Our data-centre customers still wheel a monitor and keyboard to the rack when a server stops answering. I want a 17-inch rackmount LCD console: a widescreen picture, full-size keys with a number pad and something to point with, all stowed in one rack unit until needed. Plan on 30,000 a year. I'd like it built for about 200 dollars, bought parts included.

It goes in an EIA-310 rack: 44.45 mm high, 450 mm between the posts, and please stay under 500 mm deep overall. Keep it under 5 kg so that one technician can hang it, and let them swap it from the front without tools. It runs in the ball slides of our rack kit. They take a runner 13.5 mm high and 7 mm deep, and the slide member round it is 20 mm high. Fully out, they stop 150 mm in front of the rack and still hold the last 80 mm of the runner. People will lean on the front edge then, so allow for 100 N. The screen has to tilt at least 100 degrees from the keys and stay wherever it's left. Stowed, it must stay shut when carried, open with one finger (under 15 N), and be easy to find in a dark aisle.

It plugs into a server or a KVM switch: VGA for the picture, USB or the old PS/2 plugs for keyboard and mouse. I also want one USB socket at the front for a memory stick, and a 9-pin serial port at the back for our firmware loader. Power comes from our 12 V, 3 A brick with the 5.5 x 2.5 barrel plug. Rooms run from 0 to 40 °C.

The designer's answer:

**What the rack leaves us**

The height is the hard limit. Three cases load the structure: 100 N on the front edge with the console fully out, the screen's weight on its hinges at every tilt, and fingers on the latch.

Heights below are from the console's underside, and depths from its rear face.

**Two machines in 42 mm**

1. **One folding unit on one pair of slides.** Separate drawers for screen and keyboard would need two pairs of slides. Stacked, their 20 mm members take 40 of the 44.45 mm, and the slides are paid for twice. The cost aim settles it: the screen folds down over the keys.

2. **The height budget.** The deck's top is at 24.5 mm, the lid's inner face at 25.5 and its top at 42.3. Key tops reach 24, so the shut lid clears them by 1.5 mm.

3. **The controller goes in the base.** The lid's inside runs from 27.5 to 40.1 mm, and the 6.5 mm LCD module fills 29 to 35.5. That leaves 4.6 mm behind it. A 1.6 mm board with its 6.5 mm shielding can needs 8.1, so it cannot lie there. In the base, the sockets reach 20.6 mm and the keyboard's plate starts at 15.7, so the board lies in a strip behind the keyboard.

4. **Steel below, plastic above.** A 1 mm steel tray carries everything. Deck, lid cover and bezel are PC-ABS, in a V0 grade because they enclose a power supply and a lamp inverter. In 1 mm steel the lid cover's top would weigh 0.148 m² x 7.85 kg/m² = 1.16 kg, against about 0.38 kg in 2.2 mm plastic. The console would go from 4.54 to about 5.3 kg.

**Leaning on it when it is out**

5. **Runners with tails.** The slides keep the last 80 mm of each runner. If the runners ended at the rear wall, the screen at 110 degrees would reach about 190 mm behind the slides' ends and hit the rack. They therefore reach 83 mm further back.

6. **Runner material.** With the load in the middle, each side takes 50 N at 340 mm and half the weight, 22 N, at about 168 mm: 20.7 N m. The 1.2 mm section has a modulus of about 82 mm³, which gives about 250 MPa. With the load at a corner, one runner may have to take all of it: 37.7 N m, or about 460 MPa. DC01 can yield from 140 MPa and S355 from 355, so the runners are a cold-rolled steel that yields from 700 MPa.

7. **Cross members.** Two top hats, 10.2 mm high, are spot-welded across the tray. One stands under the keys and one under the palm rest, where the deck's ribs stand on it. With 100 N in the middle of 388 mm, the hat alone sees about 65 MPa.

8. **A deck that can move.** Plastic grows more than steel. The farthest deck screws are 329 mm from the middle of the rear wall, and 34 K (from 20 °C to a 40 °C room, plus 14 K of its own heat) moves them about 0.7 mm. The tray's screw slots, 4 x 3 mm, point at that middle and allow 0.75 mm each way. That leaves too little for tolerances, so they must become longer.

**A screen that stays where it is left**

9. **Axis in the middle of the lid's thickness.** The lid's rear is rounded at 8.4 mm about the axis, so it turns 1 mm clear of the deck.

10. **Friction bands.** A notched prop holds only at set angles. Friction washers with a mean radius of 5 mm, two greased faces and a friction of 0.1 would need 2,000 N of clamp for 2 N m. Instead, a 2 mm band of hardened C45 steel with a 6.1 mm bore is curled round a 6.2 mm hardened shaft and keeps its force within itself. The falling lid winds it tighter. I estimate 2.6 N m from the lid when flat, and about 4 N m of hold from the pair.

11. **Cast side rails.** Each zinc rail joins LCD, cover and band, runs on the shaft, and has a ledge that meets the shaft's half-moon head at 110 degrees.

**Shut, found and opened**

12. **Latch.** An acetal bar in the lid carries two hooks that reach 1.6 mm under the deck's edges. Pressing the button 3 mm drives the bar back almost 3 mm through 45-degree wedges. The two springs then push with 2 x 0.33 N/mm x 7 mm = 4.6 N. A friction of 0.2 under the bar raises that to 6.6 N, and at the wedges and their guides to about 11 N at the button.

13. **Locator.** With the lid shut, four blue lamps shine through a lens in the lid's grip recess on to a silver finger scoop. A magnet in the lid and a sensor on the controller switch them.

**Signals, power and heat**

14. **A hub for the front socket.** The USB standard allows no cable with an A plug at each end, so both rear USB sockets are type B, 12 mm wide and 11 mm high. It allows no plain wiring from B to A either, so a hub on the controller links the second one to the front socket.

15. **No fan.** At 33 W, top and bottom together (0.30 m²) at about 8 W/m²K run some 14 K above the room, if both faces are free.

16. **Leads plugged last.** Five leads plug into the controller's underside through two windows in the tray, closed by screwed hatches. The lid's leads pass through the right hinge cover.

**What 30,000 a year asks of the shapes**

- Injection moulding for case parts, keys, lenses and latch bar: walls near 2 mm, 0.6 to 1 degree of draft on the taller ones, and 3 degrees where mould halves shut along an edge. Visible silver parts are painted.
- Stamping for tray, hatches, keyboard plate, controller can and hinge feet: one bend radius per part and corner reliefs.
- Roll forming for runners and cross members: one constant section, with holes punched first.
- Die casting for rails and hinge posts: draft and even walls, with bores and threads finished afterwards.
- Bands are curled soft, then hardened and bored by grinding. Shafts are headed, knurled, milled, hardened and ground. Latch springs are coiled from stainless wire.
- The controller is a four-layer board. One switch board design serves both touchpad buttons and menu keys.

**Bought**

LCD module, inverter, notebook keyboard, touchpad, sockets, magnet, pads, inserts, standoffs, nuts and screws. The keyboard and touchpad are ready-made notebook units, for cost.

**Order of assembly**

1. Weld the cross members into the tray and plate it. Add nuts, standoffs, runners, hinge feet and the controller.
2. Build up the deck upside down: surround, touchpad, buttons, keyboard, plate and front USB board.
3. Hook the deck over the serial socket, lower it and screw it from below. Add scoop and cable tray.
4. Press each hinge together in a jig that sets the stop angle, then screw both to the LCD.
5. Lay button, inverter and LCD into the lid cover. Snap on the filled bezel, drive its four screws and cover them with pads.
6. Feed the lid's leads through the deck, screw down the hinge posts and fit their covers.
7. Plug in the five leads, close the hatches, load firmware and test.

**Against the brief**

- One rack unit: met, 42.3 of 44.45 mm high and 432 of 450 mm wide.
- Depth under 500 mm: met, 427.5 mm over the runners' tails.
- Under 5 kg: 4.54 kg as drawn, not yet certain: LCD and keyboard have to be weighed and the hinge springs added.
- 17-inch picture, full-size keys, number pad and pointer: met, with a 19.05 mm key pitch; function and arrow keys are smaller.
- Tilt of 100 degrees: met, 110. The lid then reaches about 112 mm behind the rear wall, about 40 mm short of the rack.
- Stays at any tilt: to be tested. The hold depends on the grease; I expect 3.1 to 5 N m as friction runs from 0.08 to 0.12. The eased bands required below will hold 2.3 to 3.8 N m, against the 1.7 N m at most that their springs leave of the weight.
- 100 N at the front edge: about 250 of 700 MPa in the runners with the load in the middle. At a corner one runner takes more, about 460 MPa if it takes all, and the steel yields at 1.5 times that; to be tested on the kit's slides. Whether this steel takes the runners' 1 mm bends has to be tried: handbooks ask for about 1.8 mm in 1.2 mm sheet, so unless roll forming proves them, the raceways need wider bends. The floor may sag about 0.4 mm.
- Stays shut when carried: to be tested.
- One finger, under 15 N: about 11 N calculated at the button. Lifting the lid then takes about 16 N at the grip (2.6 N m of weight and some 2.4 N m of friction, over 316 mm), so this is narrowly missed by calculation; to be tested. The hinges need springs that carry 1 N m of the shut lid's weight and fade as it opens, and bands eased by a quarter: even at a friction of 0.12, where today's bands drag 2.7 N m, lifting then takes (2.6 - 1 + 0.75 x 2.7) / 0.316 = 11.5 N. Room for the springs must still be found, as leads fill the right hinge cover. The hooks also spring back when the button is let go, so a second finger must lift: the release must become a tab of the latch bar in the grip, pushed back by the finger that lifts, so that carrying the console by the grip does not free the lid. With the bar's 6.6 N that finger gives √(11.5² + 6.6²) = 13.3 N. How the tab gets into the grip has still to be worked out: the bar is laid into the bezel from above, and the top of the grip recess, with the lens in it, would lie over the tab.
- Found in the dark: by the lit scoop, whose brightness has to be tried in a dark aisle.
- Rack kit's slides: runner 13.5 x 6.8 mm for 13.5 x 7, with 20.5 mm of room for the 20 mm member; the outline is met, the raceways' shape must be compared with the kit's drawing.
- Swap without tools: met only if the kit's stops let go by hand, which has to be checked, and if any cable arm on the rear wall gets thumbscrews; fully out, the ports stand about 150 mm in front of the rack, where the cables are unplugged, and the runners draw out of the slides.
- Ports: met. USB takes ordinary A-to-B cables to the server: one for keyboard and mouse, and a second for the front socket.
- 12 V, 3 A brick: not shown until the controller's draw is added up, as the 33 W or 2.75 A planned at most leaves only 8%. About 3 W of the 33, with losses, is for a memory stick at 5 V and 0.5 A.
- 0 to 40 °C: to be tested, above all between two warm neighbours. Even with free faces a 40 °C room makes 54 °C, so the heat when stowed must first be worked out and set against the LCD's rating.
- 200 dollars: not costed; a priced parts list must settle it before release. The single pair of slides, notebook keyboard and shared switch board serve it; the USB hub and the runners' stronger steel add to it, and the hinge springs will too.

One weakness stays open: nothing seals the keyboard, so a spilt drink reaches the controller. It needs a drained film underneath, unless the buyer, still to be asked, can do without.

The model that follows doesn't yet have the hinge springs with their eased bands, nor the latch bar's tab, nor the longer deck slots, and these changes hold up its release.

design.py (build123d, millimetres) builds the pieces and their assembly, and ends with product, the parts list, where each made piece names the folder of its shop programs. Its other words: bodies: what moves as one, the first standing still; joins: how the copies of a body hold; joints: a tree, each at 0 in the pose drawn; after: joints that move first; holds_by: the pair that keeps a setting, or hand, or load; stops: copies that meet at the end of a range; followers: pushed along until they touch; springs: their two ends; cables: drawn only; order: each copy with the way it comes from, and how far; show: about six seconds of the product at work; stands: false if it is held, hung or bolted down; mounted: what a wall, door or bench holds; limbs: a latch, tab or flap that bends as part of its piece; carries: the load of its use; yearly: how many are made in a year; spec: the ratings, loads, sizes and flows of such a product; turn: leaves its place by turning; aside: pushed off its place meanwhile; tools: tool points with their payload. Part 1 of 2:

FILE: design.py
"""1U rackmount console with a 17-inch LCD, shut. Its rear wall is y = 0, its front lies toward +y."""
from functools import cache
from math import atan2, degrees, radians, sqrt, tan

from build123d import *


CUT, KEEP = Mode.SUBTRACT, Mode.INTERSECT
SIDES = (1, -1)

# Body
HALF, HEIGHT, DECK_Z = 216, 42.3, 24.5
DECK_FRONT, LID_FRONT, BOW_CENTRE = 337, 344.5, -4300  # the front is bowed in plan
WALL, THIN, DRAFT = 2.2, 2, 1
SHUT = 3  # the lean of an edge along which a mould's halves shut
FRONT_R, EDGE_R = 5, 1.5
INNER_R = WALL / 2  # where two walls meet inside
UNDER_DECK = DECK_Z - WALL
WING_X, WING_Z, SKIRT_Z, SKIRT_END = 194.2, 20.5, 8.5, 297  # the wings overhang the slides, and pass outer members up to 20 high
RIB, PALM_RIBS, PALM_RIB_Y = 1.3, (-175, -135, -95, -55, -20, 128, 168), (236, 304)

# Steel tray, its two cross members and its two hatches
SHEET, BEND_R, RELIEF = 1, 0.8, 1.5
TRAY_X, TRAY_Y, TRAY_FRONT, TRAY_Z, TRAY_TOP = 195, 2.6, 327, 2.5, 22.2
FLOOR, TRAY_INSIDE, REAR_TOP = TRAY_Z + SHEET, TRAY_Y + SHEET, UNDER_DECK - INNER_R
DECK_SCREWS = [(s * x, y) for s in SIDES for x, y in ((185, 64), (185, 245), (115, 311))] + [(0, 311), (-70, 255), (145, 262)]
DECK_SLOT = (4, 3)  # each points at the middle of the rear wall, toward which the deck shrinks
BEAM_X, BEAM_Y, BEAM_W, BEAM_FLANGE, BEAM_TOP = 190, (165, 289), 16, 10, 13.7
HATCH_X, HATCH_Y, HATCH, HATCH_LAP, HATCH_T, COLLAR_H = (-74, 124), 72, (76, 52), (11, 5), 0.8, 0.9
HATCH_HOLES = [s * (HATCH[0] / 2 + 5) for s in SIDES]
HATCH_SCREWS = [(x + dx, HATCH_Y) for x in HATCH_X for dx in HATCH_HOLES]

# Controller board and the cover over its converters and scaler
PCB, STANDOFF, BOARD_FRONT = 1.6, 4, 64
BOARD_Z = TRAY_Z + STANDOFF
BOARD_TOP = BOARD_Z + PCB
BOARD_OUTLINE = [(-168, 4.6), (-18, 4.6), (-18, 9), (-8, 9), (-8, 4.6), (141, 4.6), (141, BOARD_FRONT), (-120, BOARD_FRONT), (-120, 86), (-168, 86)]
BOARD_SCREWS = [(-150, 13), (-68, 21), (-8, 16), (-145, 68), (-14, 56), (130, 36)]
PLUGS = {"usb": -104, "keyboard": -78, "touchpad": -50, "video": 106, "lid": 132}  # along the front edge, underneath, over the hatches
SHIELD_X, SHIELD_Y, SHIELD, SHIELD_T, SHIELD_R = 42, 34.5, (84, 54, 6.5), 0.4, 0.4
LEG_W, LEG_L, LEG_HOLE, LEG_PITCH = 1.2, 2.2, 1.5, 17
LEGS_X, LEGS_Y = [i * LEG_PITCH for i in range(-2, 3)], [i * LEG_PITCH for i in range(-1, 2)]
SHIELD_LEGS = [(SHIELD_X + x, SHIELD_Y + y) for s in SIDES
               for x, y in [(x, s * (SHIELD[1] - SHIELD_T) / 2) for x in LEGS_X] + [(s * (SHIELD[0] - SHIELD_T) / 2, y) for y in LEGS_Y]]
VENTS = [(12 * i, 12 * j, 3) for i in range(-2, 3) for j in range(-1, 2)]

# Rear ports
USB_X, PS2_X, VGA_X, DC_X, SERIAL_X = (-131.5, -113), (-95, -78), -52.5, -26.5, 102.5
USB_H, PORT_H, PORT_FACE, NOSE, JACK_PITCH = 3.4, 6, 2, 2.8, 25
USB_B = (12, 11, 16)  # the rear sockets, type B: width, height, depth
USB_Z, PORT_Z = BOARD_TOP + USB_B[1] / 2, BOARD_TOP + PORT_H
DC_BODY, DC_FACE = (9, 11), TRAY_Y + 0.1
JACK_X = [x + s * JACK_PITCH / 2 for x in (VGA_X, SERIAL_X) for s in SIDES]
ARM_HOLES = [(-13, 7.5), (-13, 15.5)]  # M3, for the cable arm
FRONT_USB_X, FRONT_USB_Y, FRONT_USB_Z = -170, 332.5, 7.8
USB_HOLES = [(s * 11.5, 19) for s in SIDES]  # from the socket's mouth

# Cable tray and finger scoop
CABLE_X, CABLE_DEPTH, CABLE_H, CABLE_R, CABLE_RIB_X, CABLE_GAP = (-145.5, -21), 79, 20, 18, -88, 27
PANEL_X, TONGUE_Y = (CABLE_X[0] - 1, -18), 39  # its port panel stands in the deck's rear wall
SCOOP_X, SCOOP_Y, SCOOP_R, SCOOP_WALL, SCOOP_TAB, MOUTH_X = 70.5, 317.5, 10, 2.2, 15, 71.3
CABLE_SCREWS, SCOOP_SCREWS = [(x, 9.5) for x in (-122, -86.5, -34)], [(s * 35, 311) for s in SIDES]

# Inner slide members: web, then two bends that form each raceway
SLIDE_Y, SLIDE_Z, SLIDE_WEB, SLIDE_T = (-83, 295), 10, 8.2, 1.2
RACEWAY = [(110, 1, 1.2), (-60, 1, 1.3)]  # angle, inner radius, flat after it
SLIDE_SCREWS = (30, 145, 270)
SLIDE_HOLES = [(-14, 3), (-28, 5)]

# Keyboard, surround and touchpad
KEY, ROW, KEY_X, PAD_X, KEY_Y, TOP_ROW, KEY_TOP = 19.05, 19.5, 185, -107, 88.5, 13.5, 24
KEY_ROWS = [[1] * 13 + [2], [1.5] + [1] * 12 + [1.5], [1.75] + [1] * 11 + [2.25], [2.25] + [1] * 10 + [2.75], [1.5, 1, 1, 1, 5, 1, 1, 1]]
KEYBOARD_Z, KEYBOARD_T, PLATE_T = 16.5, 3, 0.8
PLATE_Z = KEYBOARD_Z - PLATE_T
SURROUND = [(190.5, 82.5, 4), (190.5, 222, 4), (108.5, 222, 5), (108.5, 286, 13), (-3.5, 286, 13), (-3.5, 222, 5),
            (-190.5, 222, 4), (-190.5, 82.5, 4), (-168, 82.5, 2), (-168, 74.5, 4), (-120, 74.5, 4), (-120, 82.5, 2)]
TOUCH_X, WELL_W, WELL_Y, WELL_Z, WELL_UNDER, WELL_SLOPE = 52.5, 101.5, (208.5, 283), 22.6, 20.9, 68
BUTTON_Y, BUTTON_PITCH, BUTTON_D = 273, 20.7, 16.5
LOCK_LAMPS = [(-125.5 - 18.5 * i, 80.5) for i in range(3)]
PLATE_SCREWS = [(x, 77) for x in (180, 60, -60, -180)] + [(x, 228) for x in (180, 118, -12, -180)] + [(TOUCH_X, 292)]
KEYBOARD_SCREWS = [(s * 150, y) for s in SIDES for y in (100, 190)]
DIMPLE_D, EARTH_X = 6, (90, -90)  # the plate stands on the cross members, and is screwed to the rear one
EARTH_SCREWS = [(x, BEAM_Y[0]) for x in EARTH_X]
DIMPLES = EARTH_SCREWS + [(s * x, BEAM_Y[0]) for s in SIDES for x in (30, 150)] + [(TOUCH_X + s * 25, BEAM_Y[1]) for s in SIDES]

# Switch board, used under the touchpad buttons and the menu keys
SWITCH_BOARD, SWITCH_PITCH, SWITCH_H, SWITCH_HOLE_X, SWITCH_GAP = (84, 15), 17, 1.5, 37, 6
COMB_Z, KEY_SWING, ROCKER_SWING = SWITCH_GAP - 1.2, 1.8, 3

# Hinges
AXIS_Y, LID_R, OPEN = 9.4, 8.4, 110
AXIS_Z, FACE_Z, UNDER_COVER = HEIGHT - LID_R, HEIGHT - 2 * LID_R, HEIGHT - WALL
BEZEL_FLOOR = FACE_Z + THIN
HINGE_X, HINGE_W, NOTCH_W, NOTCH_Y = 164.5, 36, 39, 22
POST_X, UPPER_SCREW_Z, LOWER_SCREW_Z = 174, 28.5, 15
POST_T, POST_HUB, POST_BORE, POST_R = 8, 12, 5, AXIS_Y - TRAY_INSIDE
FOOT_X, FOOT_Y, FOOT_T = (169, 191.8), (4.4, 57), 4
FOOT_SCREWS, POST_SCREW_Y = [(187.5, 39), (187.5, 52)], 11.2
BAND_X, BAND_T, BAND_BORE, BAND_W, BAND_WRAP, LEAF_L, LEAF_HOLE = 192.3, 2, 6.1, 11, 300, 18, 14
EYE_X, EYE_R, EYE_BORE, END_PLAY = (198.1, 205.3), 6, 6.4, 0.5
SHAFT_D, KNURL_D, KNURL_L, NECK_R = 6.2, 5.06, 11.5, 0.5
HEAD_D, HEAD_T, HEAD_HUB, HEAD_CORNER = 11.6, 6, 2.3, 1.6  # half of the head is milled down to its hub; the rest is the lid's stop
SHAFT_L = EYE_X[1] + END_PLAY - POST_X - POST_HUB / 2

# Lid
LIP_Z, LIP_T, LIP_GAP_X, COVE_R, APRON_X, APRON_Z = 3, 4.1, 68, 8, 129.5, 30.2
SCREEN, SCREEN_Y = (369, 231), 170
LCD, GLASS, LCD_Z, LCD_SCREW_Y, LCD_SCREW_Z = (382.2, 244.5, 6.5), (372, 234, 1.5), 29, 119, 32.3
LCD_EDGE, LCD_BACK, RIM_Z = SCREEN_Y - LCD[1] / 2, LCD_Z + LCD[2], LCD_Z - 0.5
LID_SCREW_X, RAIL_SCREW_Y, PAD_Y = 201.5, 130, 148  # y from the screen's middle
PADS, PAD_SEAT, HEAD_SEAT = (SCREEN_Y - PAD_Y, SCREEN_Y + PAD_Y), FACE_Z + 0.5, FACE_Z + 2.8
LID_BOSSES = [SCREEN_Y + s * y for y in (PAD_Y, RAIL_SCREW_Y) for s in SIDES]
RAIL_T, RAIL_H, RAIL_TIP, RAIL_Y, RAIL_OUT = 2.7, 6, 3.5, (33, 323), 211.5  # heights each way from the axis
RAIL_HOLE, RAIL_SLOT = 2.8, 4.4  # the two rear holes place the cover, the two front ones are slots
RAIL_SEATS, LEAF_Z = (AXIS_Z - 4.5, AXIS_Z - 2.5), AXIS_Z + BAND_BORE / 2  # under the rail's rear and front plate
INVERTER_X, INVERTER_Y, INVERTER_Z = 56, 34, 33.5
MENU_X, MENU_Y, MENU_KEYS, MENU_W = -201.5, 96, [(-22.5, -6.5), (-5.5, 22.5)], 6.5
GRIP, GRIP_Y, GRIP_Z, LENS = (116, 17), 325.5, FACE_Z + 4, (88, 8)
LAMP_X, LAMP_Z, LAMP_T = 66, 35, 1
MAGNET = (-160, 38)
SNAP_Z, SNAP_W, SNAP_H, SNAP_BARB = 32, 4, 1.75, 0.6
REAR_SNAPS, OTHER_SNAPS = [(30, 9), (90, 9)], [(211.4, y) for y in (80, 140, 200, 260)] + [(74, 332.5), (135, 332.5)]
VIDEO_D, LID_CLIP, DECK_CLIP = 4, (100, 37), (150, 52)  # the video lead is gripped on both sides of the hinge

# Latch
HOOK_X, HOOK_W, HOOK_Y, BARB, HOOK_TIP, TRAVEL = 150, 3, (315, 318), 2, 18.2, 3
RELEASE, RELEASE_Y, RELEASE_Z = (31, 18), 308.5, 35.8
COLLAR_Z, CATCH_Z = RELEASE_Z + 1.2, UNDER_DECK - 0.5  # the barb clears the deck with the bar lifted against its ribs
BAR_X, BAR_Y, BAR_Z, BAR_TOP = 156, (296, 314.5), BEZEL_FLOOR + 0.1, 32.6
WEDGE_X, RAMP_Y, WEDGE_BACK, GUIDE_T = RELEASE[0] / 2 - 0.8, 303, 308, 1.5
SPRING_X, SPRING_Y, SPRING_Z, SPRING_D, SPRING_WIRE, SEAT_L = 26, (300.5, 312.5), 29.7, 4, 0.35, 2.5


# ---------------------------------------------------------------- shapes that many pieces use
def rect(x0, x1, y0, y1, r=0):
    with BuildSketch() as s:
        with Locations(((x0 + x1) / 2, (y0 + y1) / 2)):
            RectangleRounded(abs(x1 - x0), abs(y1 - y0), r) if r else Rectangle(abs(x1 - x0), abs(y1 - y0))
    return s.sketch


def around(x, y, w, h, r=0):
    return rect(x - w / 2, x + w / 2, y - h / 2, y + h / 2, r)


def disc(x, y, d):
    with BuildSketch() as s:
        with Locations((x, y)):
            Circle(d / 2)
    return s.sketch


def slot(length, w):
    with BuildSketch() as s:
        SlotOverall(length, w)
    return s.sketch


def polygon(corners, grow=0):
    """Corners (x, y) or (x, y, radius), counter-clockwise."""
    with BuildSketch() as s:
        Polygon(*[c[:2] for c in corners], align=None)
        for x, y, r in (c for c in corners if len(c) == 3):
            fillet(s.vertices().sort_by_distance((x, y, 0))[0], r)
        if grow:
            offset(amount=grow)
    return s.sketch


def plan(half, rear, front):
    """The console's outline, with its bowed front."""
    corner = BOW_CENTRE + sqrt((front - BOW_CENTRE) ** 2 - half ** 2)
    with BuildSketch() as s:
        with BuildLine():
            Polyline((-half, corner), (-half, rear), (half, rear), (half, corner))
            ThreePointArc((half, corner), (0, front), (-half, corner))
        make_face()
    return s.sketch


def prism(outline, z0, z1, draft=DRAFT):
    """The outline at z0, narrowing by its draft toward z1."""
    with BuildPart() as p:
        extrude(outline, amount=abs(z1 - z0), dir=(0, 0, 1), taper=draft)
    return Pos(0, 0, z0) * (p.part if z1 > z0 else p.part.mirror(Plane.XY))


def along_y(outline, y0, y1):
    """An outline in (x, z), run from y0 to y1."""
    return Plane.XZ.location * prism(outline, -y1, -y0, 0)


def along_x(outline, x0, x1):
    """An outline in (y, z), run from x0 to x1."""
    return Plane.YZ.location * prism(outline, min(x0, x1), max(x0, x1), 0)


def pin(x, y, d, z0, z1, draft=0):
    return prism(disc(x, y, d), z0, z1, draft)


def boss(x, y, d, bore, root, tip):
    return pin(x, y, d, root, tip, 0.6) - pin(x, y, bore, root, tip)


def insert_boss(x, y, root, tip):
    """Hangs from root; a straight seat for a brass insert M2.5, cored on to the wall."""
    return pin(x, y, 6.4, root, tip, 0.6) - pin(x, y, 3.5, tip, tip + 5.5) - pin(x, y, 3.4, tip + 5.5, root, 0.6)


def clip(x, y, root, tip):
    """Two ribs that pinch the video lead between them."""
    return [prism(around(x + s * (VIDEO_D - 0.4 + RIB) / 2, y, RIB, 8), root, tip, 0.6) for s in SIDES]


def frame_rib(w, h, root, tip):
    """A rib all round the screen, w x h along its middle."""
    return prism(around(0, SCREEN_Y, w + RIB, h + RIB, 2 + RIB), root, tip, 0.6) - prism(around(0, SCREEN_Y, w - RIB + 0.1, h - RIB + 0.1, 2), tip, root, 0.6)


def bent(start, heading, t, flat, bends):
    """The section of a strip whose middle line leaves start: a flat, then (angle, inner radius, flat) for each bend."""
    with BuildSketch() as s:
        here = Pos(*start) * Rot(0, 0, heading)
        for angle, r, length in [(0, 0, flat), *bends]:
            if angle:
                centre = here * Pos(0, (r + t / 2) * angle / abs(angle))
                back = Rot(0, 0, -90 * angle / abs(angle))
                add(Face.revolve(Edge.make_line((r, 0), (r + t, 0)), abs(angle), Axis.Z).moved(centre * back * Rot(0, 0, min(angle, 0))))
                here = centre * Rot(0, 0, angle) * centre.inverse() * here
            if length:
                add(here * rect(0, length, -t / 2, t / 2))
                here *= Pos(length, 0)
    return s.sketch


def outward(side):
    return Rot(0, side * 90, 0)


def top_edge(body, end):
    return body.faces().sort_by(Axis.Z)[-1].edges().sort_by(Axis.Y)[end]


def flank_edges(body):
    return [e for i in (0, -1) for e in body.faces().sort_by(Axis.X)[i].edges()]


# ---------------------------------------------------------------- base
def tray_openings():
    """Port openings of the steel rear wall: (x, z, width, height), or (x, z, diameter)."""
    return ([(x, USB_Z, USB_B[0] + 0.8, USB_B[1] + 0.8) for x in USB_X] + [(x, PORT_Z, 11.2) for x in PS2_X] + [(DC_X, BOARD_TOP + DC_BODY[1] / 2, DC_BODY[0] + 0.8, DC_BODY[1] + 0.8)]
            + [(x, PORT_Z, 18.6, 10) for x in (VGA_X, SERIAL_X)] + [(x, PORT_Z, 3.5) for x in JACK_X]
            + [(s * POST_X, LOWER_SCREW_Z, 3.4) for s in SIDES] + [(*p, 4.2) for p in ARM_HOLES])


DECK_SLOTS = [Pos(x, y) * Rot(0, 0, degrees(atan2(y - TRAY_Y, x))) for x, y in DECK_SCREWS]
FLOOR_HOLES = ([(s * x, y, 4.5) for s in SIDES for x, y in [(POST_X, POST_SCREW_Y), *FOOT_SCREWS]]
               + [(*p, 4.2) for p in BOARD_SCREWS + CABLE_SCREWS + SCOOP_SCREWS] + [(*p, 6) for p in EARTH_SCREWS])
BEND = BEND_R + SHEET
FLOOR_X, FLOOR_Y = TRAY_X - BEND, TRAY_Y + BEND
FLOOR_FRONT = [(FLOOR_X, TRAY_FRONT), (FLOOR_X - 4, TRAY_FRONT), (SCOOP_X + 1, TRAY_FRONT + 5), (SCOOP_X + 1, SCOOP_Y - 1)]


def make_tray():
    """Floor, two side walls that carry the slides, and the rear wall behind the ports"""
    with BuildPart() as tray:
        half = [(FLOOR_X - RELIEF, FLOOR_Y), (FLOOR_X - RELIEF, FLOOR_Y + RELIEF), (FLOOR_X, FLOOR_Y + RELIEF), *FLOOR_FRONT]
        add(prism(polygon(half + [(-x, y) for x, y in half[::-1]]), TRAY_Z, FLOOR, 0))
        for s in SIDES:
            wall = bent((s * FLOOR_X, TRAY_Z + SHEET / 2), 90 - s * 90, SHEET, 0, [(s * 90, BEND_R, TRAY_TOP - TRAY_Z - BEND)])
            add(along_y(wall, FLOOR_Y + RELIEF, TRAY_FRONT))
        wall = bent((FLOOR_Y, TRAY_Z + SHEET / 2), 180, SHEET, 0, [(-90, BEND_R, REAR_TOP - TRAY_Z - BEND)])
        add(along_x(wall, RELIEF - FLOOR_X, FLOOR_X - RELIEF))
        add([pin(x, y, 2.5 + SHEET, FLOOR, FLOOR + COLLAR_H) for x, y in HATCH_SCREWS])  # drawn collars, tapped M2.5
        add([pin(x, y, d, 0, BOARD_Z) for x, y, d in FLOOR_HOLES + [(*p, 2.5) for p in HATCH_SCREWS]], mode=CUT)
        add([place * prism(slot(*DECK_SLOT), 0, FLOOR, 0) for place in DECK_SLOTS], mode=CUT)
        add([prism(around(x, HATCH_Y, *HATCH, 4), 0, FLOOR, 0) for x in HATCH_X], mode=CUT)
        add([along_y(disc(*o) if len(o) == 3 else around(*o, 0.6), 0, TRAY_INSIDE) for o in tray_openings()], mode=CUT)
        add([along_x(disc(y, SLIDE_Z, 5.4), -HALF, HALF) for y in SLIDE_SCREWS], mode=CUT)  # for clinch nuts
    return tray.part


BEAM_WEB, BEAM_FOOT = BEAM_TOP - FLOOR - 2 * BEND, BEAM_FLANGE - BEND_R


def make_cross_member():
    """A top hat, spot-welded across the floor: one under the keys, one under the palm rest"""
    runs = [(90, BEND_R, BEAM_WEB), (-90, BEND_R, BEAM_W - 2 * BEND), (-90, BEND_R, BEAM_WEB), (90, BEND_R, BEAM_FOOT)]
    with BuildPart() as member:
        add(along_x(bent((-BEAM_W / 2 - BEAM_FLANGE, FLOOR + SHEET / 2), 0, SHEET, BEAM_FOOT, runs), -BEAM_X, BEAM_X))
        add([pin(x, 0, 2.8, FLOOR, BEAM_TOP) for x in EARTH_X], mode=CUT)
    return member.part


HATCH_PLATE = (HATCH[0] + 2 * HATCH_LAP[0], HATCH[1] + 2 * HATCH_LAP[1], 4)


def make_hatch():
    """Goes on last, once all leads are plugged into the controller's underside"""
    with BuildPart() as hatch:
        with BuildSketch():
            RectangleRounded(*HATCH_PLATE)
            add([disc(x, 0, 2.9) for x in HATCH_HOLES], mode=CUT)
        extrude(amount=HATCH_T)
    return hatch.part


SHIELD_BEND = SHIELD_R + SHIELD_T
SHIELD_ROOF, SHIELD_WALL = [size / 2 - SHIELD_BEND for size in SHIELD[:2]], SHIELD[2] - SHIELD_BEND

def make_controller_cover():
    """A can over scaler and converters. Its four walls stand on the board's ground ring, its legs are soldered in"""
    with BuildPart() as cover:
        add(prism(around(0, 0, 2 * SHIELD_ROOF[0], 2 * SHIELD_ROOF[1]), SHIELD[2] - SHIELD_T, SHIELD[2], 0))
        for turn, (half, out), legs in ((0, SHIELD_ROOF, LEGS_X), (90, SHIELD_ROOF[::-1], LEGS_Y)):
            section = bent((out, SHIELD[2] - SHIELD_T / 2), 0, SHIELD_T, 0, [(-90, SHIELD_R, SHIELD_WALL)])
            wall = along_x(section, SHIELD_BEND - half, half - SHIELD_BEND)
            wall += [prism(around(x, out + SHIELD_R + SHIELD_T / 2, LEG_W, SHIELD_T), -LEG_L, 0, 0) for x in legs]
            add([Rot(0, 0, turn + a) * wall for a in (0, 180)])
        add([pin(x, y, d, 0, SHIELD[2]) for x, y, d in VENTS], mode=CUT)
    return cover.part


@cache
def deck_body(inset=0):
    with BuildPart() as body:
        add(prism(plan(HALF - inset, inset, DECK_FRONT - inset), 0, DECK_Z - inset))
        fillet(top_edge(body, -1), FRONT_R - inset)
        flanks = [e for e in flank_edges(body) if min(e.center().Y, e.center().Z) > inset + 1]
        fillet(flanks + [top_edge(body, 0)], INNER_R if inset else EDGE_R)
    return body.part


def dsub_opening(x):
    return [around(x, PORT_Z, 20.5, 11.5, 1.5), around(x, PORT_Z, 33, 8, 3.9)]


def rear_openings(y0):
    with BuildSketch() as s:
        add(dsub_opening(SERIAL_X))
        add([disc(x, z, 3.4) for x, z in ARM_HOLES + [(s * POST_X, LOWER_SCREW_Z) for s in SIDES]])
    return along_y(s.sketch, y0, TRAY_Y)

def panel_openings(y1):
    with BuildSketch() as s:
        add([around(x, USB_Z, USB_B[0] + 0.8, USB_B[1] + 0.8, 0.5) for x in USB_X] + dsub_opening(VGA_X))
        add([disc(x, PORT_Z, 12) for x in PS2_X] + [disc(DC_X, PORT_Z, 10)])
    return along_y(s.sketch, 0, y1)


def front_opening(y1):
    return along_y(around(FRONT_USB_X, FRONT_USB_Z, 15.5, 7.4, 0.5), FRONT_USB_Y - 2, y1)


def panel_notch(grow):
    return prism(rect(PANEL_X[0] - grow, PANEL_X[1] + grow, -3, 6), 0, UNDER_DECK, SHUT)


def scoop_mouth(grow):
    return prism(rect(-MOUTH_X - grow, MOUTH_X + grow, DECK_FRONT - 7 - grow, DECK_FRONT + 3), 0, DECK_Z, SHUT)


def deck_notches():
    """Under wings and skirts, and for port panel and scoop. The mould's core reaches out through them."""
    wings = [prism(rect(s * WING_X, s * (HALF - WALL), -3, 6), 0, WING_Z, SHUT) for s in SIDES]
    skirts = [prism(rect(s * (HALF - 10), s * (HALF + 3), -3, SKIRT_END), 0, SKIRT_Z, SHUT) for s in SIDES]
    return wings + skirts + [panel_notch(0.3), scoop_mouth(0.2)]


USB_BOARD_Z = FRONT_USB_Z + USB_H + PCB
USB_SCREWS = [(FRONT_USB_X + x, FRONT_USB_Y - y) for x, y in USB_HOLES]


def make_deck():
    """Palm rest, rear wall and the wings over the slides, in one moulding."""
    with BuildPart() as deck:
        add(deck_body())
        add(deck_body(WALL), mode=CUT)
        for s in SIDES:
            post = rect(s * (HINGE_X - 14), s * (POST_X + POST_T / 2 + 0.7), TRAY_INSIDE - 0.3, AXIS_Y + POST_R + 0.4)
            add(prism(post, REAR_TOP, DECK_Z, 0), mode=CUT)  # for post and harness
            add(prism(around(s * HOOK_X, HOOK_Y[0], 5, 6.8, 0.6), UNDER_DECK, DECK_Z, 0), mode=CUT)
        add(prism(polygon(SURROUND, 0.4), UNDER_DECK, DECK_Z, 0), mode=CUT)
        add(prism(scoop_outline(0.2), 0, DECK_Z + 1), mode=CUT)
        add([*deck_notches(), rear_openings(-1), front_opening(DECK_FRONT)], mode=CUT)
        # ribs that stand on the front cross member, the lead's clip and screw bosses
        add([prism(rect(x - RIB / 2, x + RIB / 2, *PALM_RIB_Y), UNDER_DECK, BEAM_TOP, 0.6) for x in PALM_RIBS] + clip(*DECK_CLIP, UNDER_DECK, BEAM_TOP))
        add([insert_boss(x, y, UNDER_DECK, FLOOR) for x, y in DECK_SCREWS])
        add([boss(x, y, 4.6, 1.7, UNDER_DECK, KEYBOARD_Z) for x, y in PLATE_SCREWS])
        add([pin(x, y, 1.7, UNDER_DECK, UNDER_DECK + 0.6) for x, y in PLATE_SCREWS], mode=CUT)
        add([prism(around(x, y, RIB, 12), UNDER_DECK, USB_BOARD_Z + 0.5, 0.6) for x, y in USB_SCREWS])
        add([pin(x, y, 4.6, UNDER_DECK, USB_BOARD_Z, 0.6) for x, y in USB_SCREWS])
        add([pin(x, y, 1.8, USB_BOARD_Z, UNDER_DECK, 0.6) for x, y in USB_SCREWS], mode=CUT)
    return deck.part


def scoop_outline(grow):
    return rect(-SCOOP_X - grow, SCOOP_X + grow, SCOOP_Y - grow, DECK_FRONT + 20, SCOOP_R + grow)


def countersinks(places):
    """For ISO 10642 M3, from below."""
    return [pin(x, y, 3.4, 0, TRAY_Z) + pin(x, y, 6.72, 0, 1.7, 45) for x, y in places]


def make_scoop():
    with BuildPart() as scoop:
        add([prism(scoop_outline(0), 0, DECK_Z + 1), scoop_mouth(0)])
        add(deck_body(), mode=KEEP)
        add(prism(scoop_outline(-SCOOP_WALL), DECK_Z + 1, TRAY_Z), mode=CUT)
        fillet(scoop.faces().filter_by(Plane.XY).sort_by(Axis.Z)[1].edges().sort_by(Axis.Y)[:5], 2)
        add([prism(rect(x - 22, x + 22, y - SCOOP_TAB, SCOOP_Y + 1, 1), 0, TRAY_Z) for x, y in SCOOP_SCREWS])  # tabs
        add(countersinks(SCOOP_SCREWS), mode=CUT)
    return scoop.part


def make_cable_tray():
    left, right = CABLE_X
    with BuildPart() as tray:
        add(prism(rect(left, right, -CABLE_DEPTH, CABLE_R + 5, CABLE_R), 0, CABLE_H, 0.6))
        add(prism(rect(left + THIN, right - THIN, THIN - CABLE_DEPTH, CABLE_R + 5, CABLE_R - THIN), CABLE_H, TRAY_Z, 0.6), mode=CUT)
        fillet(tray.faces().filter_by(Plane.XY).sort_by(Axis.Z)[1].edges(), 1)
        add(prism(rect(left - 5, right + 5, 1, 40), CABLE_H, 0, 0), mode=CUT)
        add(prism(rect(right - 8, right + 5, -CABLE_GAP, 5), CABLE_H, TRAY_Z, 0.6), mode=CUT)  # the cables leave here
        add(pin(right - 0.3, -CABLE_GAP, 4, 0, CABLE_H + 1.5, 0.6))
        add(prism(rect(*PANEL_X, 0, TRAY_Y), 0, UNDER_DECK - 0.2, 0.6) & panel_notch(0))  # bears on the steel wall
        add(prism(rect(left + 0.3, right - 0.3, 1, TONGUE_Y, 1), 0, TRAY_Z, 0))
        fillet([tray.edges().sort_by_distance((CABLE_RIB_X, y, TRAY_Z))[0] for y in (0, TRAY_Y)], 1)
        add(prism(rect(CABLE_RIB_X - 0.8, CABLE_RIB_X + 0.8, 1.5 - CABLE_DEPTH, 1), TRAY_Z, TRAY_Z + 2.5))
        add([panel_openings(TRAY_Y), *countersinks(CABLE_SCREWS)], mode=CUT)
    return tray.part


def make_slide():
    """Inner member of a ball slide; the web's back is x = 0, the raceways stand out to +x."""
    with BuildPart() as slide:
        for s in SIDES:
            half = bent((SLIDE_T / 2, 0), s * 90, SLIDE_T, SLIDE_WEB / 2, [(-s * a, r, flat) for a, r, flat in RACEWAY])
            add(along_y(half, *SLIDE_Y))
        add([along_x(disc(y, 0, d), 0, SLIDE_T) for y, d in SLIDE_HOLES + [(y, 4.5) for y in SLIDE_SCREWS]], mode=CUT)
    return slide.part


# ---------------------------------------------------------------- keyboard and touchpad
ARROW_X, ARROW_W, ARROW_Y = KEY_X - 12.5 * KEY, 16, KEY_Y + TOP_ROW + 4 * ROW
KEYS_END = ARROW_Y + ROW


def keys():
    """Each key's left edge, rear edge, width and depth."""
    first = KEY_Y + TOP_ROW
    for row, widths in enumerate(KEY_ROWS):
        yield from ((KEY_X - KEY * sum(widths[:i]), first + row * ROW, w * KEY, ROW) for i, w in enumerate(widths))
    for start, count in ((0, 1), (1.3, 4), (5.3, 4), (9.3, 4), (13.25, 2)):
        yield from ((KEY_X - KEY * (start + 0.875 * i), KEY_Y, 0.875 * KEY, TOP_ROW) for i in range(count))
    yield from ((ARROW_X - i * ARROW_W, ARROW_Y + j * 14.5, ARROW_W, 14.5) for i, j in ((1, 0), (0, 1), (1, 1), (2, 1)))
    yield from ((PAD_X - i * KEY, KEY_Y, KEY, TOP_ROW) for i in range(4))
    number_pad = [(i, j, 1, 1) for i in range(3) for j in range(4)] + [(3, 0, 1, 1), (3, 1, 1, 2), (3, 3, 1, 2), (0, 4, 2, 1), (2, 4, 1, 1)]
    yield from ((PAD_X - i * KEY, first + j * ROW, w * KEY, h * ROW) for i, j, w, h in number_pad)


def key_field(grow):
    with BuildSketch() as s:
        add(rect(KEY_X - 15 * KEY - grow, KEY_X + grow, KEY_Y - grow, KEYS_END + grow))
        add(rect(KEY_X - 15 * KEY - grow, ARROW_X + grow, ARROW_Y, KEYS_END + 11 + grow))
        add(rect(PAD_X - 4 * KEY - grow, PAD_X + grow, KEY_Y - grow, KEYS_END + grow))
        fillet(s.vertices(), 0.8)
    return s.sketch


def make_keyboard():
    """Bought notebook keyboard; scissors, domes and membrane stay inside it."""
    top = KEYBOARD_Z + KEYBOARD_T
    with BuildPart() as keyboard:
        add(prism(key_field(3.3), KEYBOARD_Z, top, 0))
        add([prism(rect(x - 0.4, x - w + 0.4, y + 0.4, y + h - 0.4), top, KEY_TOP, 20) for x, y, w, h in keys()])
        add([pin(x, y, 2, KEYBOARD_Z, top - 0.2) for x, y in KEYBOARD_SCREWS + EARTH_SCREWS], mode=CUT)
    return keyboard.part


def well(grow=0):
    return rect(TOUCH_X - WELL_W / 2 - grow, TOUCH_X + WELL_W / 2 + grow, WELL_Y[0] - grow, WELL_Y[1] + grow, 10 + grow)


def make_surround():
    """Frames the keys and carries the touchpad; its shoulder is clamped under the deck."""
    with BuildPart() as surround:
        add(prism(polygon(SURROUND, 1.2), KEYBOARD_Z, UNDER_DECK))
        add(prism(polygon(SURROUND, -1.2), KEYBOARD_Z, UNDER_DECK), mode=CUT)
        add(prism(polygon(SURROUND), UNDER_DECK, DECK_Z, 0))
        fillet(surround.faces().filter_by(Plane.XY).sort_by(SortBy.AREA)[-2].edges(), INNER_R)
        add(prism(well(), UNDER_DECK, WELL_UNDER, WELL_SLOPE))
        add(prism(well(), DECK_Z, WELL_Z, WELL_SLOPE), mode=CUT)
        add(prism(key_field(1), UNDER_DECK, DECK_Z, 0), mode=CUT)
        add(prism(around(TOUCH_X, BUTTON_Y, 3 * BUTTON_PITCH, BUTTON_D + 0.6), WELL_UNDER, DECK_Z), mode=CUT)
        add([prism(around(TOUCH_X - 29.5, 225 + 3 * i, 6, 1), WELL_Z, WELL_Z + 0.25, 0) for i in range(11)])  # scroll zone
        add([pin(x, y, 2.7, UNDER_DECK, DECK_Z) for x, y in LOCK_LAMPS], mode=CUT)
        add([boss(TOUCH_X + s * SWITCH_HOLE_X, BUTTON_Y, 4.6, 1.7, WELL_UNDER, WELL_UNDER - SWITCH_GAP) for s in SIDES])
    return surround.part


PLATE_OUTLINE = [(193, 72, 3), (193, 233, 3), (114, 233, 3), (114, 297, 3), (-9, 297, 3), (-9, 233, 3), (-193, 233, 3), (-193, 72, 3)]
PLATE_WINDOWS = [(TOUCH_X, BUTTON_Y - 12.5, 90, 43), (*LOCK_LAMPS[1], 44, 6), (PLUGS["keyboard"], 92, 34, 6)]
PLATE_HOLES = [(*p, 2.5) for p in PLATE_SCREWS + KEYBOARD_SCREWS]
DIMPLE_H = PLATE_Z - BEAM_TOP


def make_keyboard_plate():
    """Carries the keyboard and clamps the surround"""
    with BuildPart() as plate:
        with BuildSketch(Plane.XY.offset(PLATE_Z)):
            add(polygon(PLATE_OUTLINE))
            add([around(*w, 2) for w in PLATE_WINDOWS] + [disc(*h) for h in PLATE_HOLES], mode=CUT)
        extrude(amount=PLATE_T)
        for z, mode in ((PLATE_Z, Mode.ADD), (KEYBOARD_Z, CUT)):
            add([pin(x, y, DIMPLE_D + 2 * DIMPLE_H, z, z - DIMPLE_H, 45) for x, y in DIMPLES], mode=mode)
        add([pin(x, y, 2.8, BEAM_TOP, KEYBOARD_Z) for x, y in EARTH_SCREWS], mode=CUT)
    return plate.part


def make_light_pipe():
    with BuildPart() as pipe:
        add(prism(around(*LOCK_LAMPS[1], 41, 4, 1), UNDER_DECK - 1.5, UNDER_DECK, 0))
        add([pin(x, y, 2.5, UNDER_DECK, DECK_Z) for x, y in LOCK_LAMPS])
        add([pin(x, y, 2.8, UNDER_DECK - 1.5, BOARD_TOP + 1.8, DRAFT) for x, y in LOCK_LAMPS])
    return pipe.part


def sleeve_bores():
    return [pin(s * SWITCH_HOLE_X, 0, 5.1, SWITCH_GAP, 0, DRAFT) for s in SIDES]


def comb(frame, caps, top):
    """Key caps on spring arms."""
    with BuildPart() as p:
        add(prism(frame, COMB_Z, SWITCH_GAP - 0.2, 0))
        add([pin(s * SWITCH_HOLE_X, 0, 8, COMB_Z, 0, DRAFT) + pin(s * SWITCH_HOLE_X, 0, 8, COMB_Z, SWITCH_GAP) for s in SIDES])
        add(sleeve_bores(), mode=CUT)
        add([prism(around(x, 0, w, h, 1), COMB_Z, top) for x, w, h in caps])
        add([prism(around(x, 0, w - 2.8, h - 2.8), COMB_Z, top - 1.6) for x, w, h in caps], mode=CUT)
        add([pin(i * SWITCH_PITCH, 0, 1.8, top - 1.6, SWITCH_H + 0.25, DRAFT) for i in (-1, 0, 1)])
    return p.part


def make_touch_buttons():
    """Each cap swings on its own thin arm, from a deep frame."""
    with BuildSketch() as frame:
        add(rect(-39, 39, -17, -14))
        add([rect(s * 35.5, s * 39, -17, -3) for s in SIDES])
    arms = [around(i * BUTTON_PITCH, -11, 4, 7) for i in (-1, 0, 1)]
    with BuildPart() as p:
        add(comb(frame.sketch + arms, [(i * BUTTON_PITCH, BUTTON_PITCH - 1, BUTTON_D) for i in (-1, 0, 1)], SWITCH_GAP + 2.4))
        add(prism(frame.sketch, COMB_Z, COMB_Z - 2, 0))
    return p.part


ROCKER_X = SWITCH_PITCH / 2


def make_menu_keys():
    """The menu key hangs on an arm, the rocker on two torsion bars over a fulcrum."""
    top = SWITCH_GAP + THIN + 0.5
    with BuildSketch() as frame:
        Rectangle(2 * SWITCH_HOLE_X, 14)
        Rectangle(63, 10, mode=CUT)
        add([rect(-32, MENU_KEYS[0][0] + 0.5, -1.5, 1.5), around(ROCKER_X, 0, 1.2, 12)])
    with BuildPart() as p:
        add(comb(frame.sketch, [((a + b) / 2, b - a, MENU_W) for a, b in MENU_KEYS], top))
        add(pin(ROCKER_X, 0, 1.8, top - 1.6, 0.1, DRAFT))
    return p.part


# ---------------------------------------------------------------- hinges; post, band and covers have their origin on the axis
POST_FOOT = FLOOR + FOOT_T - AXIS_Z
FOOT_HOLES = [(POST_X, POST_SCREW_Y, 4.5)] + [(*p, 4) for p in FOOT_SCREWS]


def make_hinge_foot():
    """Takes the post's moment to the tray's side wall; turned over for the other side"""
    with BuildPart() as foot:
        with BuildSketch():
            add(rect(*FOOT_X, *FOOT_Y, 2))
            add([disc(*h) for h in FOOT_HOLES], mode=CUT)
        extrude(amount=FOOT_T)
    return foot.part


def hinge_post_body():
    with BuildPart() as body:
        with BuildSketch(Plane.YZ) as outline:
            Circle(POST_R)
            add(rect(-POST_R, POST_R, POST_FOOT, 0))
            chamfer(outline.vertices().sort_by_distance((-POST_R, POST_FOOT, 0))[0], 0.8)  # leads it past the tray's rear wall
        extrude(amount=POST_T / 2, both=True, taper=0.6)
        add([outward(s) * pin(0, 0, 10, POST_T / 2, POST_HUB / 2, 3) for s in SIDES])
        add([outward(s) * pin(s * 12, 0, 6.5, POST_T / 2, 1.2, 3) for s in SIDES], mode=CUT)
    return body.part


def make_hinge_post():
    """Stands on its foot, passes the deck and holds the shaft"""
    y = POST_SCREW_Y - AXIS_Y
    with BuildPart() as post:
        add(hinge_post_body())
        add(along_x(disc(0, 0, POST_BORE), -POST_HUB, POST_HUB), mode=CUT)
        add([along_y(disc(0, z - AXIS_Z, 3), -POST_R, POST_R) for z in (UPPER_SCREW_Z, LOWER_SCREW_Z)], mode=CUT)
        add(pin(0, y, 4, POST_FOOT, POST_FOOT + 8.5) + pin(0, y, 3.3, POST_FOOT, POST_FOOT + 10), mode=CUT)
    return post.part


def make_hinge_shaft():
    """Along z from its shoulder: knurl below, journal and the half-moon head above"""
    with BuildPart() as shaft:
        add(pin(0, 0, KNURL_D, -KNURL_L, 0))
        chamfer(shaft.edges().sort_by(Axis.Z)[0], 0.4)
        add(pin(0, 0, SHAFT_D, 0, SHAFT_L))
        chamfer(shaft.edges().filter_by(GeomType.CIRCLE).group_by(Axis.Z)[2].sort_by(SortBy.RADIUS)[-1], 0.25)
        add(pin(0, 0, HEAD_D, SHAFT_L, SHAFT_L + HEAD_T))
        fillet(shaft.edges().filter_by(GeomType.CIRCLE).group_by(Axis.Z)[-2].sort_by(SortBy.RADIUS)[0], NECK_R)
        with BuildSketch(Plane.XY.offset(SHAFT_L - NECK_R)) as milled:
            add(rect(-HEAD_D, 0, -HEAD_D, HEAD_D))
            Circle(HEAD_HUB, mode=CUT)
            fillet(milled.vertices().sort_by_distance((0, 0, 0))[:2], HEAD_CORNER)
        extrude(amount=HEAD_T + NECK_R, mode=CUT)
    return shaft.part


def make_friction_band():
    """A leaf whose curl is sprung over the shaft. It is fitted leaf up, so that the falling lid winds it tighter"""
    r = BAND_BORE / 2
    with BuildPart() as band:
        add(along_x(bent((LEAF_L, -r - BAND_T / 2), 180, BAND_T, LEAF_L, [(-BAND_WRAP, r, 0)]), -BAND_W / 2, BAND_W / 2))
        add(pin(0, LEAF_HOLE, 2.8, -r - BAND_T, -r), mode=CUT)
    return band.part


def hinge_cover_body(inset=0):
    r, foot = POST_R + 0.05 + WALL - inset, DECK_Z - AXIS_Z
    with BuildPart() as body:
        add(prism(around(0, 0, HINGE_W - 2 * inset, 2 * r + 0.2), foot, r, 0.6))
        fillet([top_edge(body, 0), top_edge(body, -1)], r - 0.1)
        if not inset:
            fillet([e for e in flank_edges(body) if e.center().Z > foot + 1], 0.8)
    return body.part


def hinge_cover_hole(side, y0):
    return along_y(disc(side * (POST_X - HINGE_X), UPPER_SCREW_Z - AXIS_Z, 3.4), y0, -POST_R + 0.5)

def hinge_cover_slot():
    """For shaft and harness"""
    half, top, foot = 4.2, 4.3, -12
    wide = half + (top - foot) * tan(radians(SHUT))
    return along_x(polygon([(-wide, foot), (wide, foot), (half, top, 4), (-half, top, 4)]), -2 * HINGE_W, 2 * HINGE_W)


def make_hinge_cover(side):
    with BuildPart() as cover:
        add(hinge_cover_body())
        add(hinge_cover_body(WALL), mode=CUT)
        add([hinge_cover_slot(), hinge_cover_hole(side, -12)], mode=CUT)
    return cover.part


def make_left_hinge_cover():
    return make_hinge_cover(-1)


def make_right_hinge_cover():
    return make_hinge_cover(1)


# ---------------------------------------------------------------- lid; cover and bezel part at the hinge axis
LEAN = (AXIS_Z - LIP_Z) * tan(radians(DRAFT))


def hinge_notches(grow, z0, z1):
    return [prism(rect(s * HINGE_X - NOTCH_W / 2 - grow, s * HINGE_X + NOTCH_W / 2 + grow, -10, NOTCH_Y + grow, 1 + grow), z0, z1) for s in SIDES]


def inner_corners(shell, wall, z):
    """Where the flanks and the hinge notches meet the floor of a lid's half"""
    return [shell.edges().sort_by_distance((s * x, y, z))[0] for s in SIDES for x, y in ((HALF - wall, SCREEN_Y), (HINGE_X, NOTCH_Y + wall))]


def shaft_ways():
    return [along_x(disc(AXIS_Y, AXIS_Z, 7), s * (HINGE_X - NOTCH_W / 2 - 3), s * (HINGE_X + NOTCH_W / 2 + 3)) for s in SIDES]


def behind_lip(depth, top):
    """All that lies more than depth behind the lid's front face, up to top."""
    return prism(plan(HALF + 30, -30, LID_FRONT - depth), LIP_Z, top)


def flanks_below(rear):
    """Below the parting the lid narrows, out to the ends of its lip."""
    return prism(rect(-HALF, HALF, rear, LID_FRONT + 8), AXIS_Z, LIP_Z, SHUT)


def lip_gap(grow):
    return prism(rect(-LIP_GAP_X - grow, LIP_GAP_X + grow, SCOOP_Y, LID_FRONT + 10), LIP_Z, FACE_Z + grow, SHUT)

@cache
def cover_body(inset=0):
    with BuildPart() as body:
        add(prism(plan(HALF + LEAN - inset, AXIS_Y - LID_R - LEAN + inset, LID_FRONT - inset), LIP_Z, HEIGHT - inset))
        fillet(top_edge(body, 0), LID_R - inset)
        fillet(top_edge(body, -1), FRONT_R - inset)
        if not inset:
            fillet([e for e in flank_edges(body) if e.center().Z > LIP_Z + 1], 1)
        add(hinge_notches(inset, HEIGHT, LIP_Z), mode=CUT)
    return body.part


def lip():
    """Where the cover reaches below the parting in front."""
    return flanks_below(DECK_FRONT - 10) - behind_lip(WALL, HEIGHT)


def apron():
    """Where it does so at the rear: round about the hinge axis like the bezel, so that it swings clear of the deck."""
    return prism(rect(-APRON_X, APRON_X, -8, AXIS_Y), AXIS_Z, APRON_Z, SHUT) & bezel_body()


def release_outline(grow):
    return around(0, RELEASE_Y, RELEASE[0] + 2 * grow, RELEASE[1] + 2 * grow, 2 + grow)


def snaps(spots):
    """Their places on both sides of the lid, at the catch; +x points outward."""
    return [Pos(s * x, y, SNAP_Z) * Rot(0, 0, 90 - s * 90) for s in SIDES for x, y in spots]


def snap_window(reach):
    return prism(around(0, 0, 2 * reach, SNAP_W + 0.4), -0.05, SNAP_H + 0.1, 0)


def snap_loop():
    """Hangs from the cover, and springs aside for the bezel's hook."""
    return prism(rect(-RIB - 0.1, 0.1, -SNAP_W, SNAP_W), HEIGHT - SNAP_Z, -SNAP_H, 0.6) - snap_window(2)


def snap_hook(footed):
    """A foot under the barb spares the mould an undercut behind the bezel's rear wall."""
    stem = [(0.1, -SNAP_H - 0.1), (-SNAP_BARB, -SNAP_H - 0.1), (-SNAP_BARB - 0.1, -7)] if footed else [(0.1, -7)]
    head = [(RIB + 0.1, -7), (RIB, SNAP_H), (0.2, SNAP_H), (-SNAP_BARB, 0.4), (-SNAP_BARB, 0), (0.1, 0)]
    return along_y(polygon(stem + head), -SNAP_W / 2, SNAP_W / 2)


def make_lid_cover():
    hollow = cover_body(WALL)
    with BuildPart() as cover:
        add(prism(rect(-HALF - 5, HALF + 5, -10, LID_FRONT + 10), AXIS_Z, HEIGHT + 1, 0))
        add([lip(), apron()])
        add(cover_body(), mode=KEEP)
        add(hollow.fillet(INNER_R, inner_corners(hollow, WALL, UNDER_COVER)), mode=CUT)
        add([lip_gap(0), *shaft_ways()], mode=CUT)
        # snap loops, the rib that stands on the LCD's steel rim, clip, bosses, the ribs that hold the latch bar down and the button's collar
        add([place * snap_loop() & cover_body(WALL / 2) for place in snaps(REAR_SNAPS + OTHER_SNAPS)])
        add([frame_rib(LCD[0] - 3, LCD[1] - 3, UNDER_COVER, LCD_BACK + 0.1), *clip(*LID_CLIP, UNDER_COVER, LCD_Z + 1.5)])
        add([insert_boss(s * LID_SCREW_X, y, UNDER_COVER, AXIS_Z) for s in SIDES for y in LID_BOSSES])
        add([boss(s * INVERTER_X, INVERTER_Y, 4.6, 1.7, UNDER_COVER, INVERTER_Z) for s in SIDES])
        add([prism(around(s * x, 306, RIB, 24), UNDER_COVER, BAR_TOP + 0.3, 0.6) for s in SIDES for x in (SPRING_X, 90, HOOK_X)])
        add(prism(release_outline(1.7), UNDER_COVER, COLLAR_Z))
        add(prism(release_outline(0.25), RELEASE_Z, HEIGHT + 1), mode=CUT)
    return cover.part


@cache
def bezel_body(inset=0):
    with BuildPart() as below:
        add(behind_lip(LIP_T - inset, FACE_Z + inset))
        fillet(top_edge(below, -1), COVE_R + inset)
    rise = LID_R * tan(radians(DRAFT))
    with BuildPart() as body:
        add(prism(plan(HALF + rise - inset, AXIS_Y - LID_R - rise + inset, LID_FRONT + 5), HEIGHT, LIP_Z))
        add(below.part, mode=CUT)
        fillet(body.faces().sort_by(Axis.Y)[0].edges().sort_by(Axis.Z)[0], LID_R - inset)
        add([lip_gap(inset), *hinge_notches(inset, FACE_Z, HEIGHT)], mode=CUT)
        add(prism(around(0, GRIP_Y, GRIP[0] + 2 * inset, GRIP[1] + 2 * inset, 4 + inset), FACE_Z, GRIP_Z + inset, 10), mode=CUT)
    return body.part


def window():
    return prism(around(0, SCREEN_Y, SCREEN[0] + 1.6, SCREEN[1] + 1.6, 1.5), FACE_Z, RIM_Z, 10)


def pad_holes():
    return [pin(s * LID_SCREW_X, y, d, FACE_Z, z) for s in SIDES for y, top in zip(PADS, RAIL_SEATS) for d, z in ((7.2, PAD_SEAT), (5.6, HEAD_SEAT), (2.8, top))]


def apron_gap():
    return prism(rect(-APRON_X - 0.3, APRON_X + 0.3, -8, AXIS_Y), AXIS_Z, APRON_Z - 0.1, SHUT)


def lens_outline(grow):
    return around(0, GRIP_Y, LENS[0] + 2 * grow, LENS[1] + 2 * grow, LENS[1] / 2 + grow - 0.5)


def make_bezel():
    with BuildPart() as bezel:
        add(bezel_body())
        add(behind_lip(WALL + 0.1, AXIS_Z) & flanks_below(-8), mode=KEEP)
        add(bezel_body(THIN), mode=CUT)
        fillet(inner_corners(bezel, THIN, BEZEL_FLOOR), THIN / 2)
        add([apron_gap(), *shaft_ways()], mode=CUT)
        add(prism(around(0, SCREEN_Y, SCREEN[0] + 4, SCREEN[1] + 4, 2.5), BEZEL_FLOOR, RIM_Z))
        add([pin(s * LID_SCREW_X, y, 9, BEZEL_FLOOR, top, DRAFT) for s in SIDES for y, top in zip(PADS, RAIL_SEATS)])
        for hole in [window(), *pad_holes()]:
            add(hole, mode=CUT)
        add(prism(lens_outline(0.1), GRIP_Z, GRIP_Z + THIN, 0), mode=CUT)
        openings = [rect(s * HOOK_X - 2, s * HOOK_X + 2, HOOK_Y[0] - TRAVEL, HOOK_Y[1] + 0.25) for s in SIDES]  # they stop both ends of the bar, both ways
        openings.append(around(MENU_X, MENU_Y, MENU_W + 0.6, 2 * MENU_KEYS[1][1] + 0.6, 1.3))
        add([prism(o, FACE_Z, BEZEL_FLOOR, 0) for o in openings], mode=CUT)
        # snap hooks, the rib under the LCD's steel rim, spring seats, guides of latch bar and wedges, bosses, ribs and the magnet's ring
        add([place * snap_hook(spots is REAR_SNAPS) & bezel_body(THIN / 2) for spots in (REAR_SNAPS, OTHER_SNAPS) for place in snaps(spots)])
        add(frame_rib(LCD[0] - 3, LCD[1] - 3, BEZEL_FLOOR, LCD_Z))
        add([prism(rect(s * SPRING_X - 2, s * SPRING_X + 2, SPRING_Y[0] - SEAT_L, SPRING_Y[0]), BEZEL_FLOOR, BAR_TOP - 0.4, 0.6) for s in SIDES])
        add([prism(rect(s * (BAR_X + 0.4), s * (BAR_X + 1.7), BAR_Y[0] - 1, HOOK_Y[1]), BEZEL_FLOOR, BEZEL_FLOOR + 3) for s in SIDES])
        add([boss(MENU_X, MENU_Y + s * SWITCH_HOLE_X, 4.6, 1.7, BEZEL_FLOOR, BEZEL_FLOOR + SWITCH_GAP) for s in SIDES])
        add([boss(s * LAMP_X, GRIP_Y, 4.6, 1.7, BEZEL_FLOOR, LAMP_Z) for s in SIDES])
        add([prism(rect(s * (LAMP_X + 1.5), s * LID_SCREW_X, GRIP_Y - 0.65, GRIP_Y + 0.65), BEZEL_FLOOR, AXIS_Z, 0.6) for s in SIDES])
        add(prism(around(0, GRIP_Y + 7.5, 2 * LAMP_X + 8, 1.4), BEZEL_FLOOR - 1, AXIS_Z, 0.6) & bezel_body(THIN / 2))
        add([prism(rect(s * WEDGE_X - 1, s * WEDGE_X + 1, WEDGE_BACK + 0.1, WEDGE_BACK + 0.1 + GUIDE_T), BEZEL_FLOOR, BAR_TOP, 0.6) for s in SIDES])
        add(boss(*MAGNET, 12.9, 10.3, BEZEL_FLOOR, BEZEL_FLOOR + 3))
    return bezel.part


def make_locator_lens():
    with BuildPart() as lens:
        add(prism(lens_outline(0), GRIP_Z, GRIP_Z + THIN, 0))
        add(prism(lens_outline(1.8), GRIP_Z + THIN, GRIP_Z + THIN + 1.2, 0))
        add(prism(lens_outline(-1.6), GRIP_Z + THIN + 1.2, GRIP_Z + 1.8, 0), mode=CUT)
    return lens.part
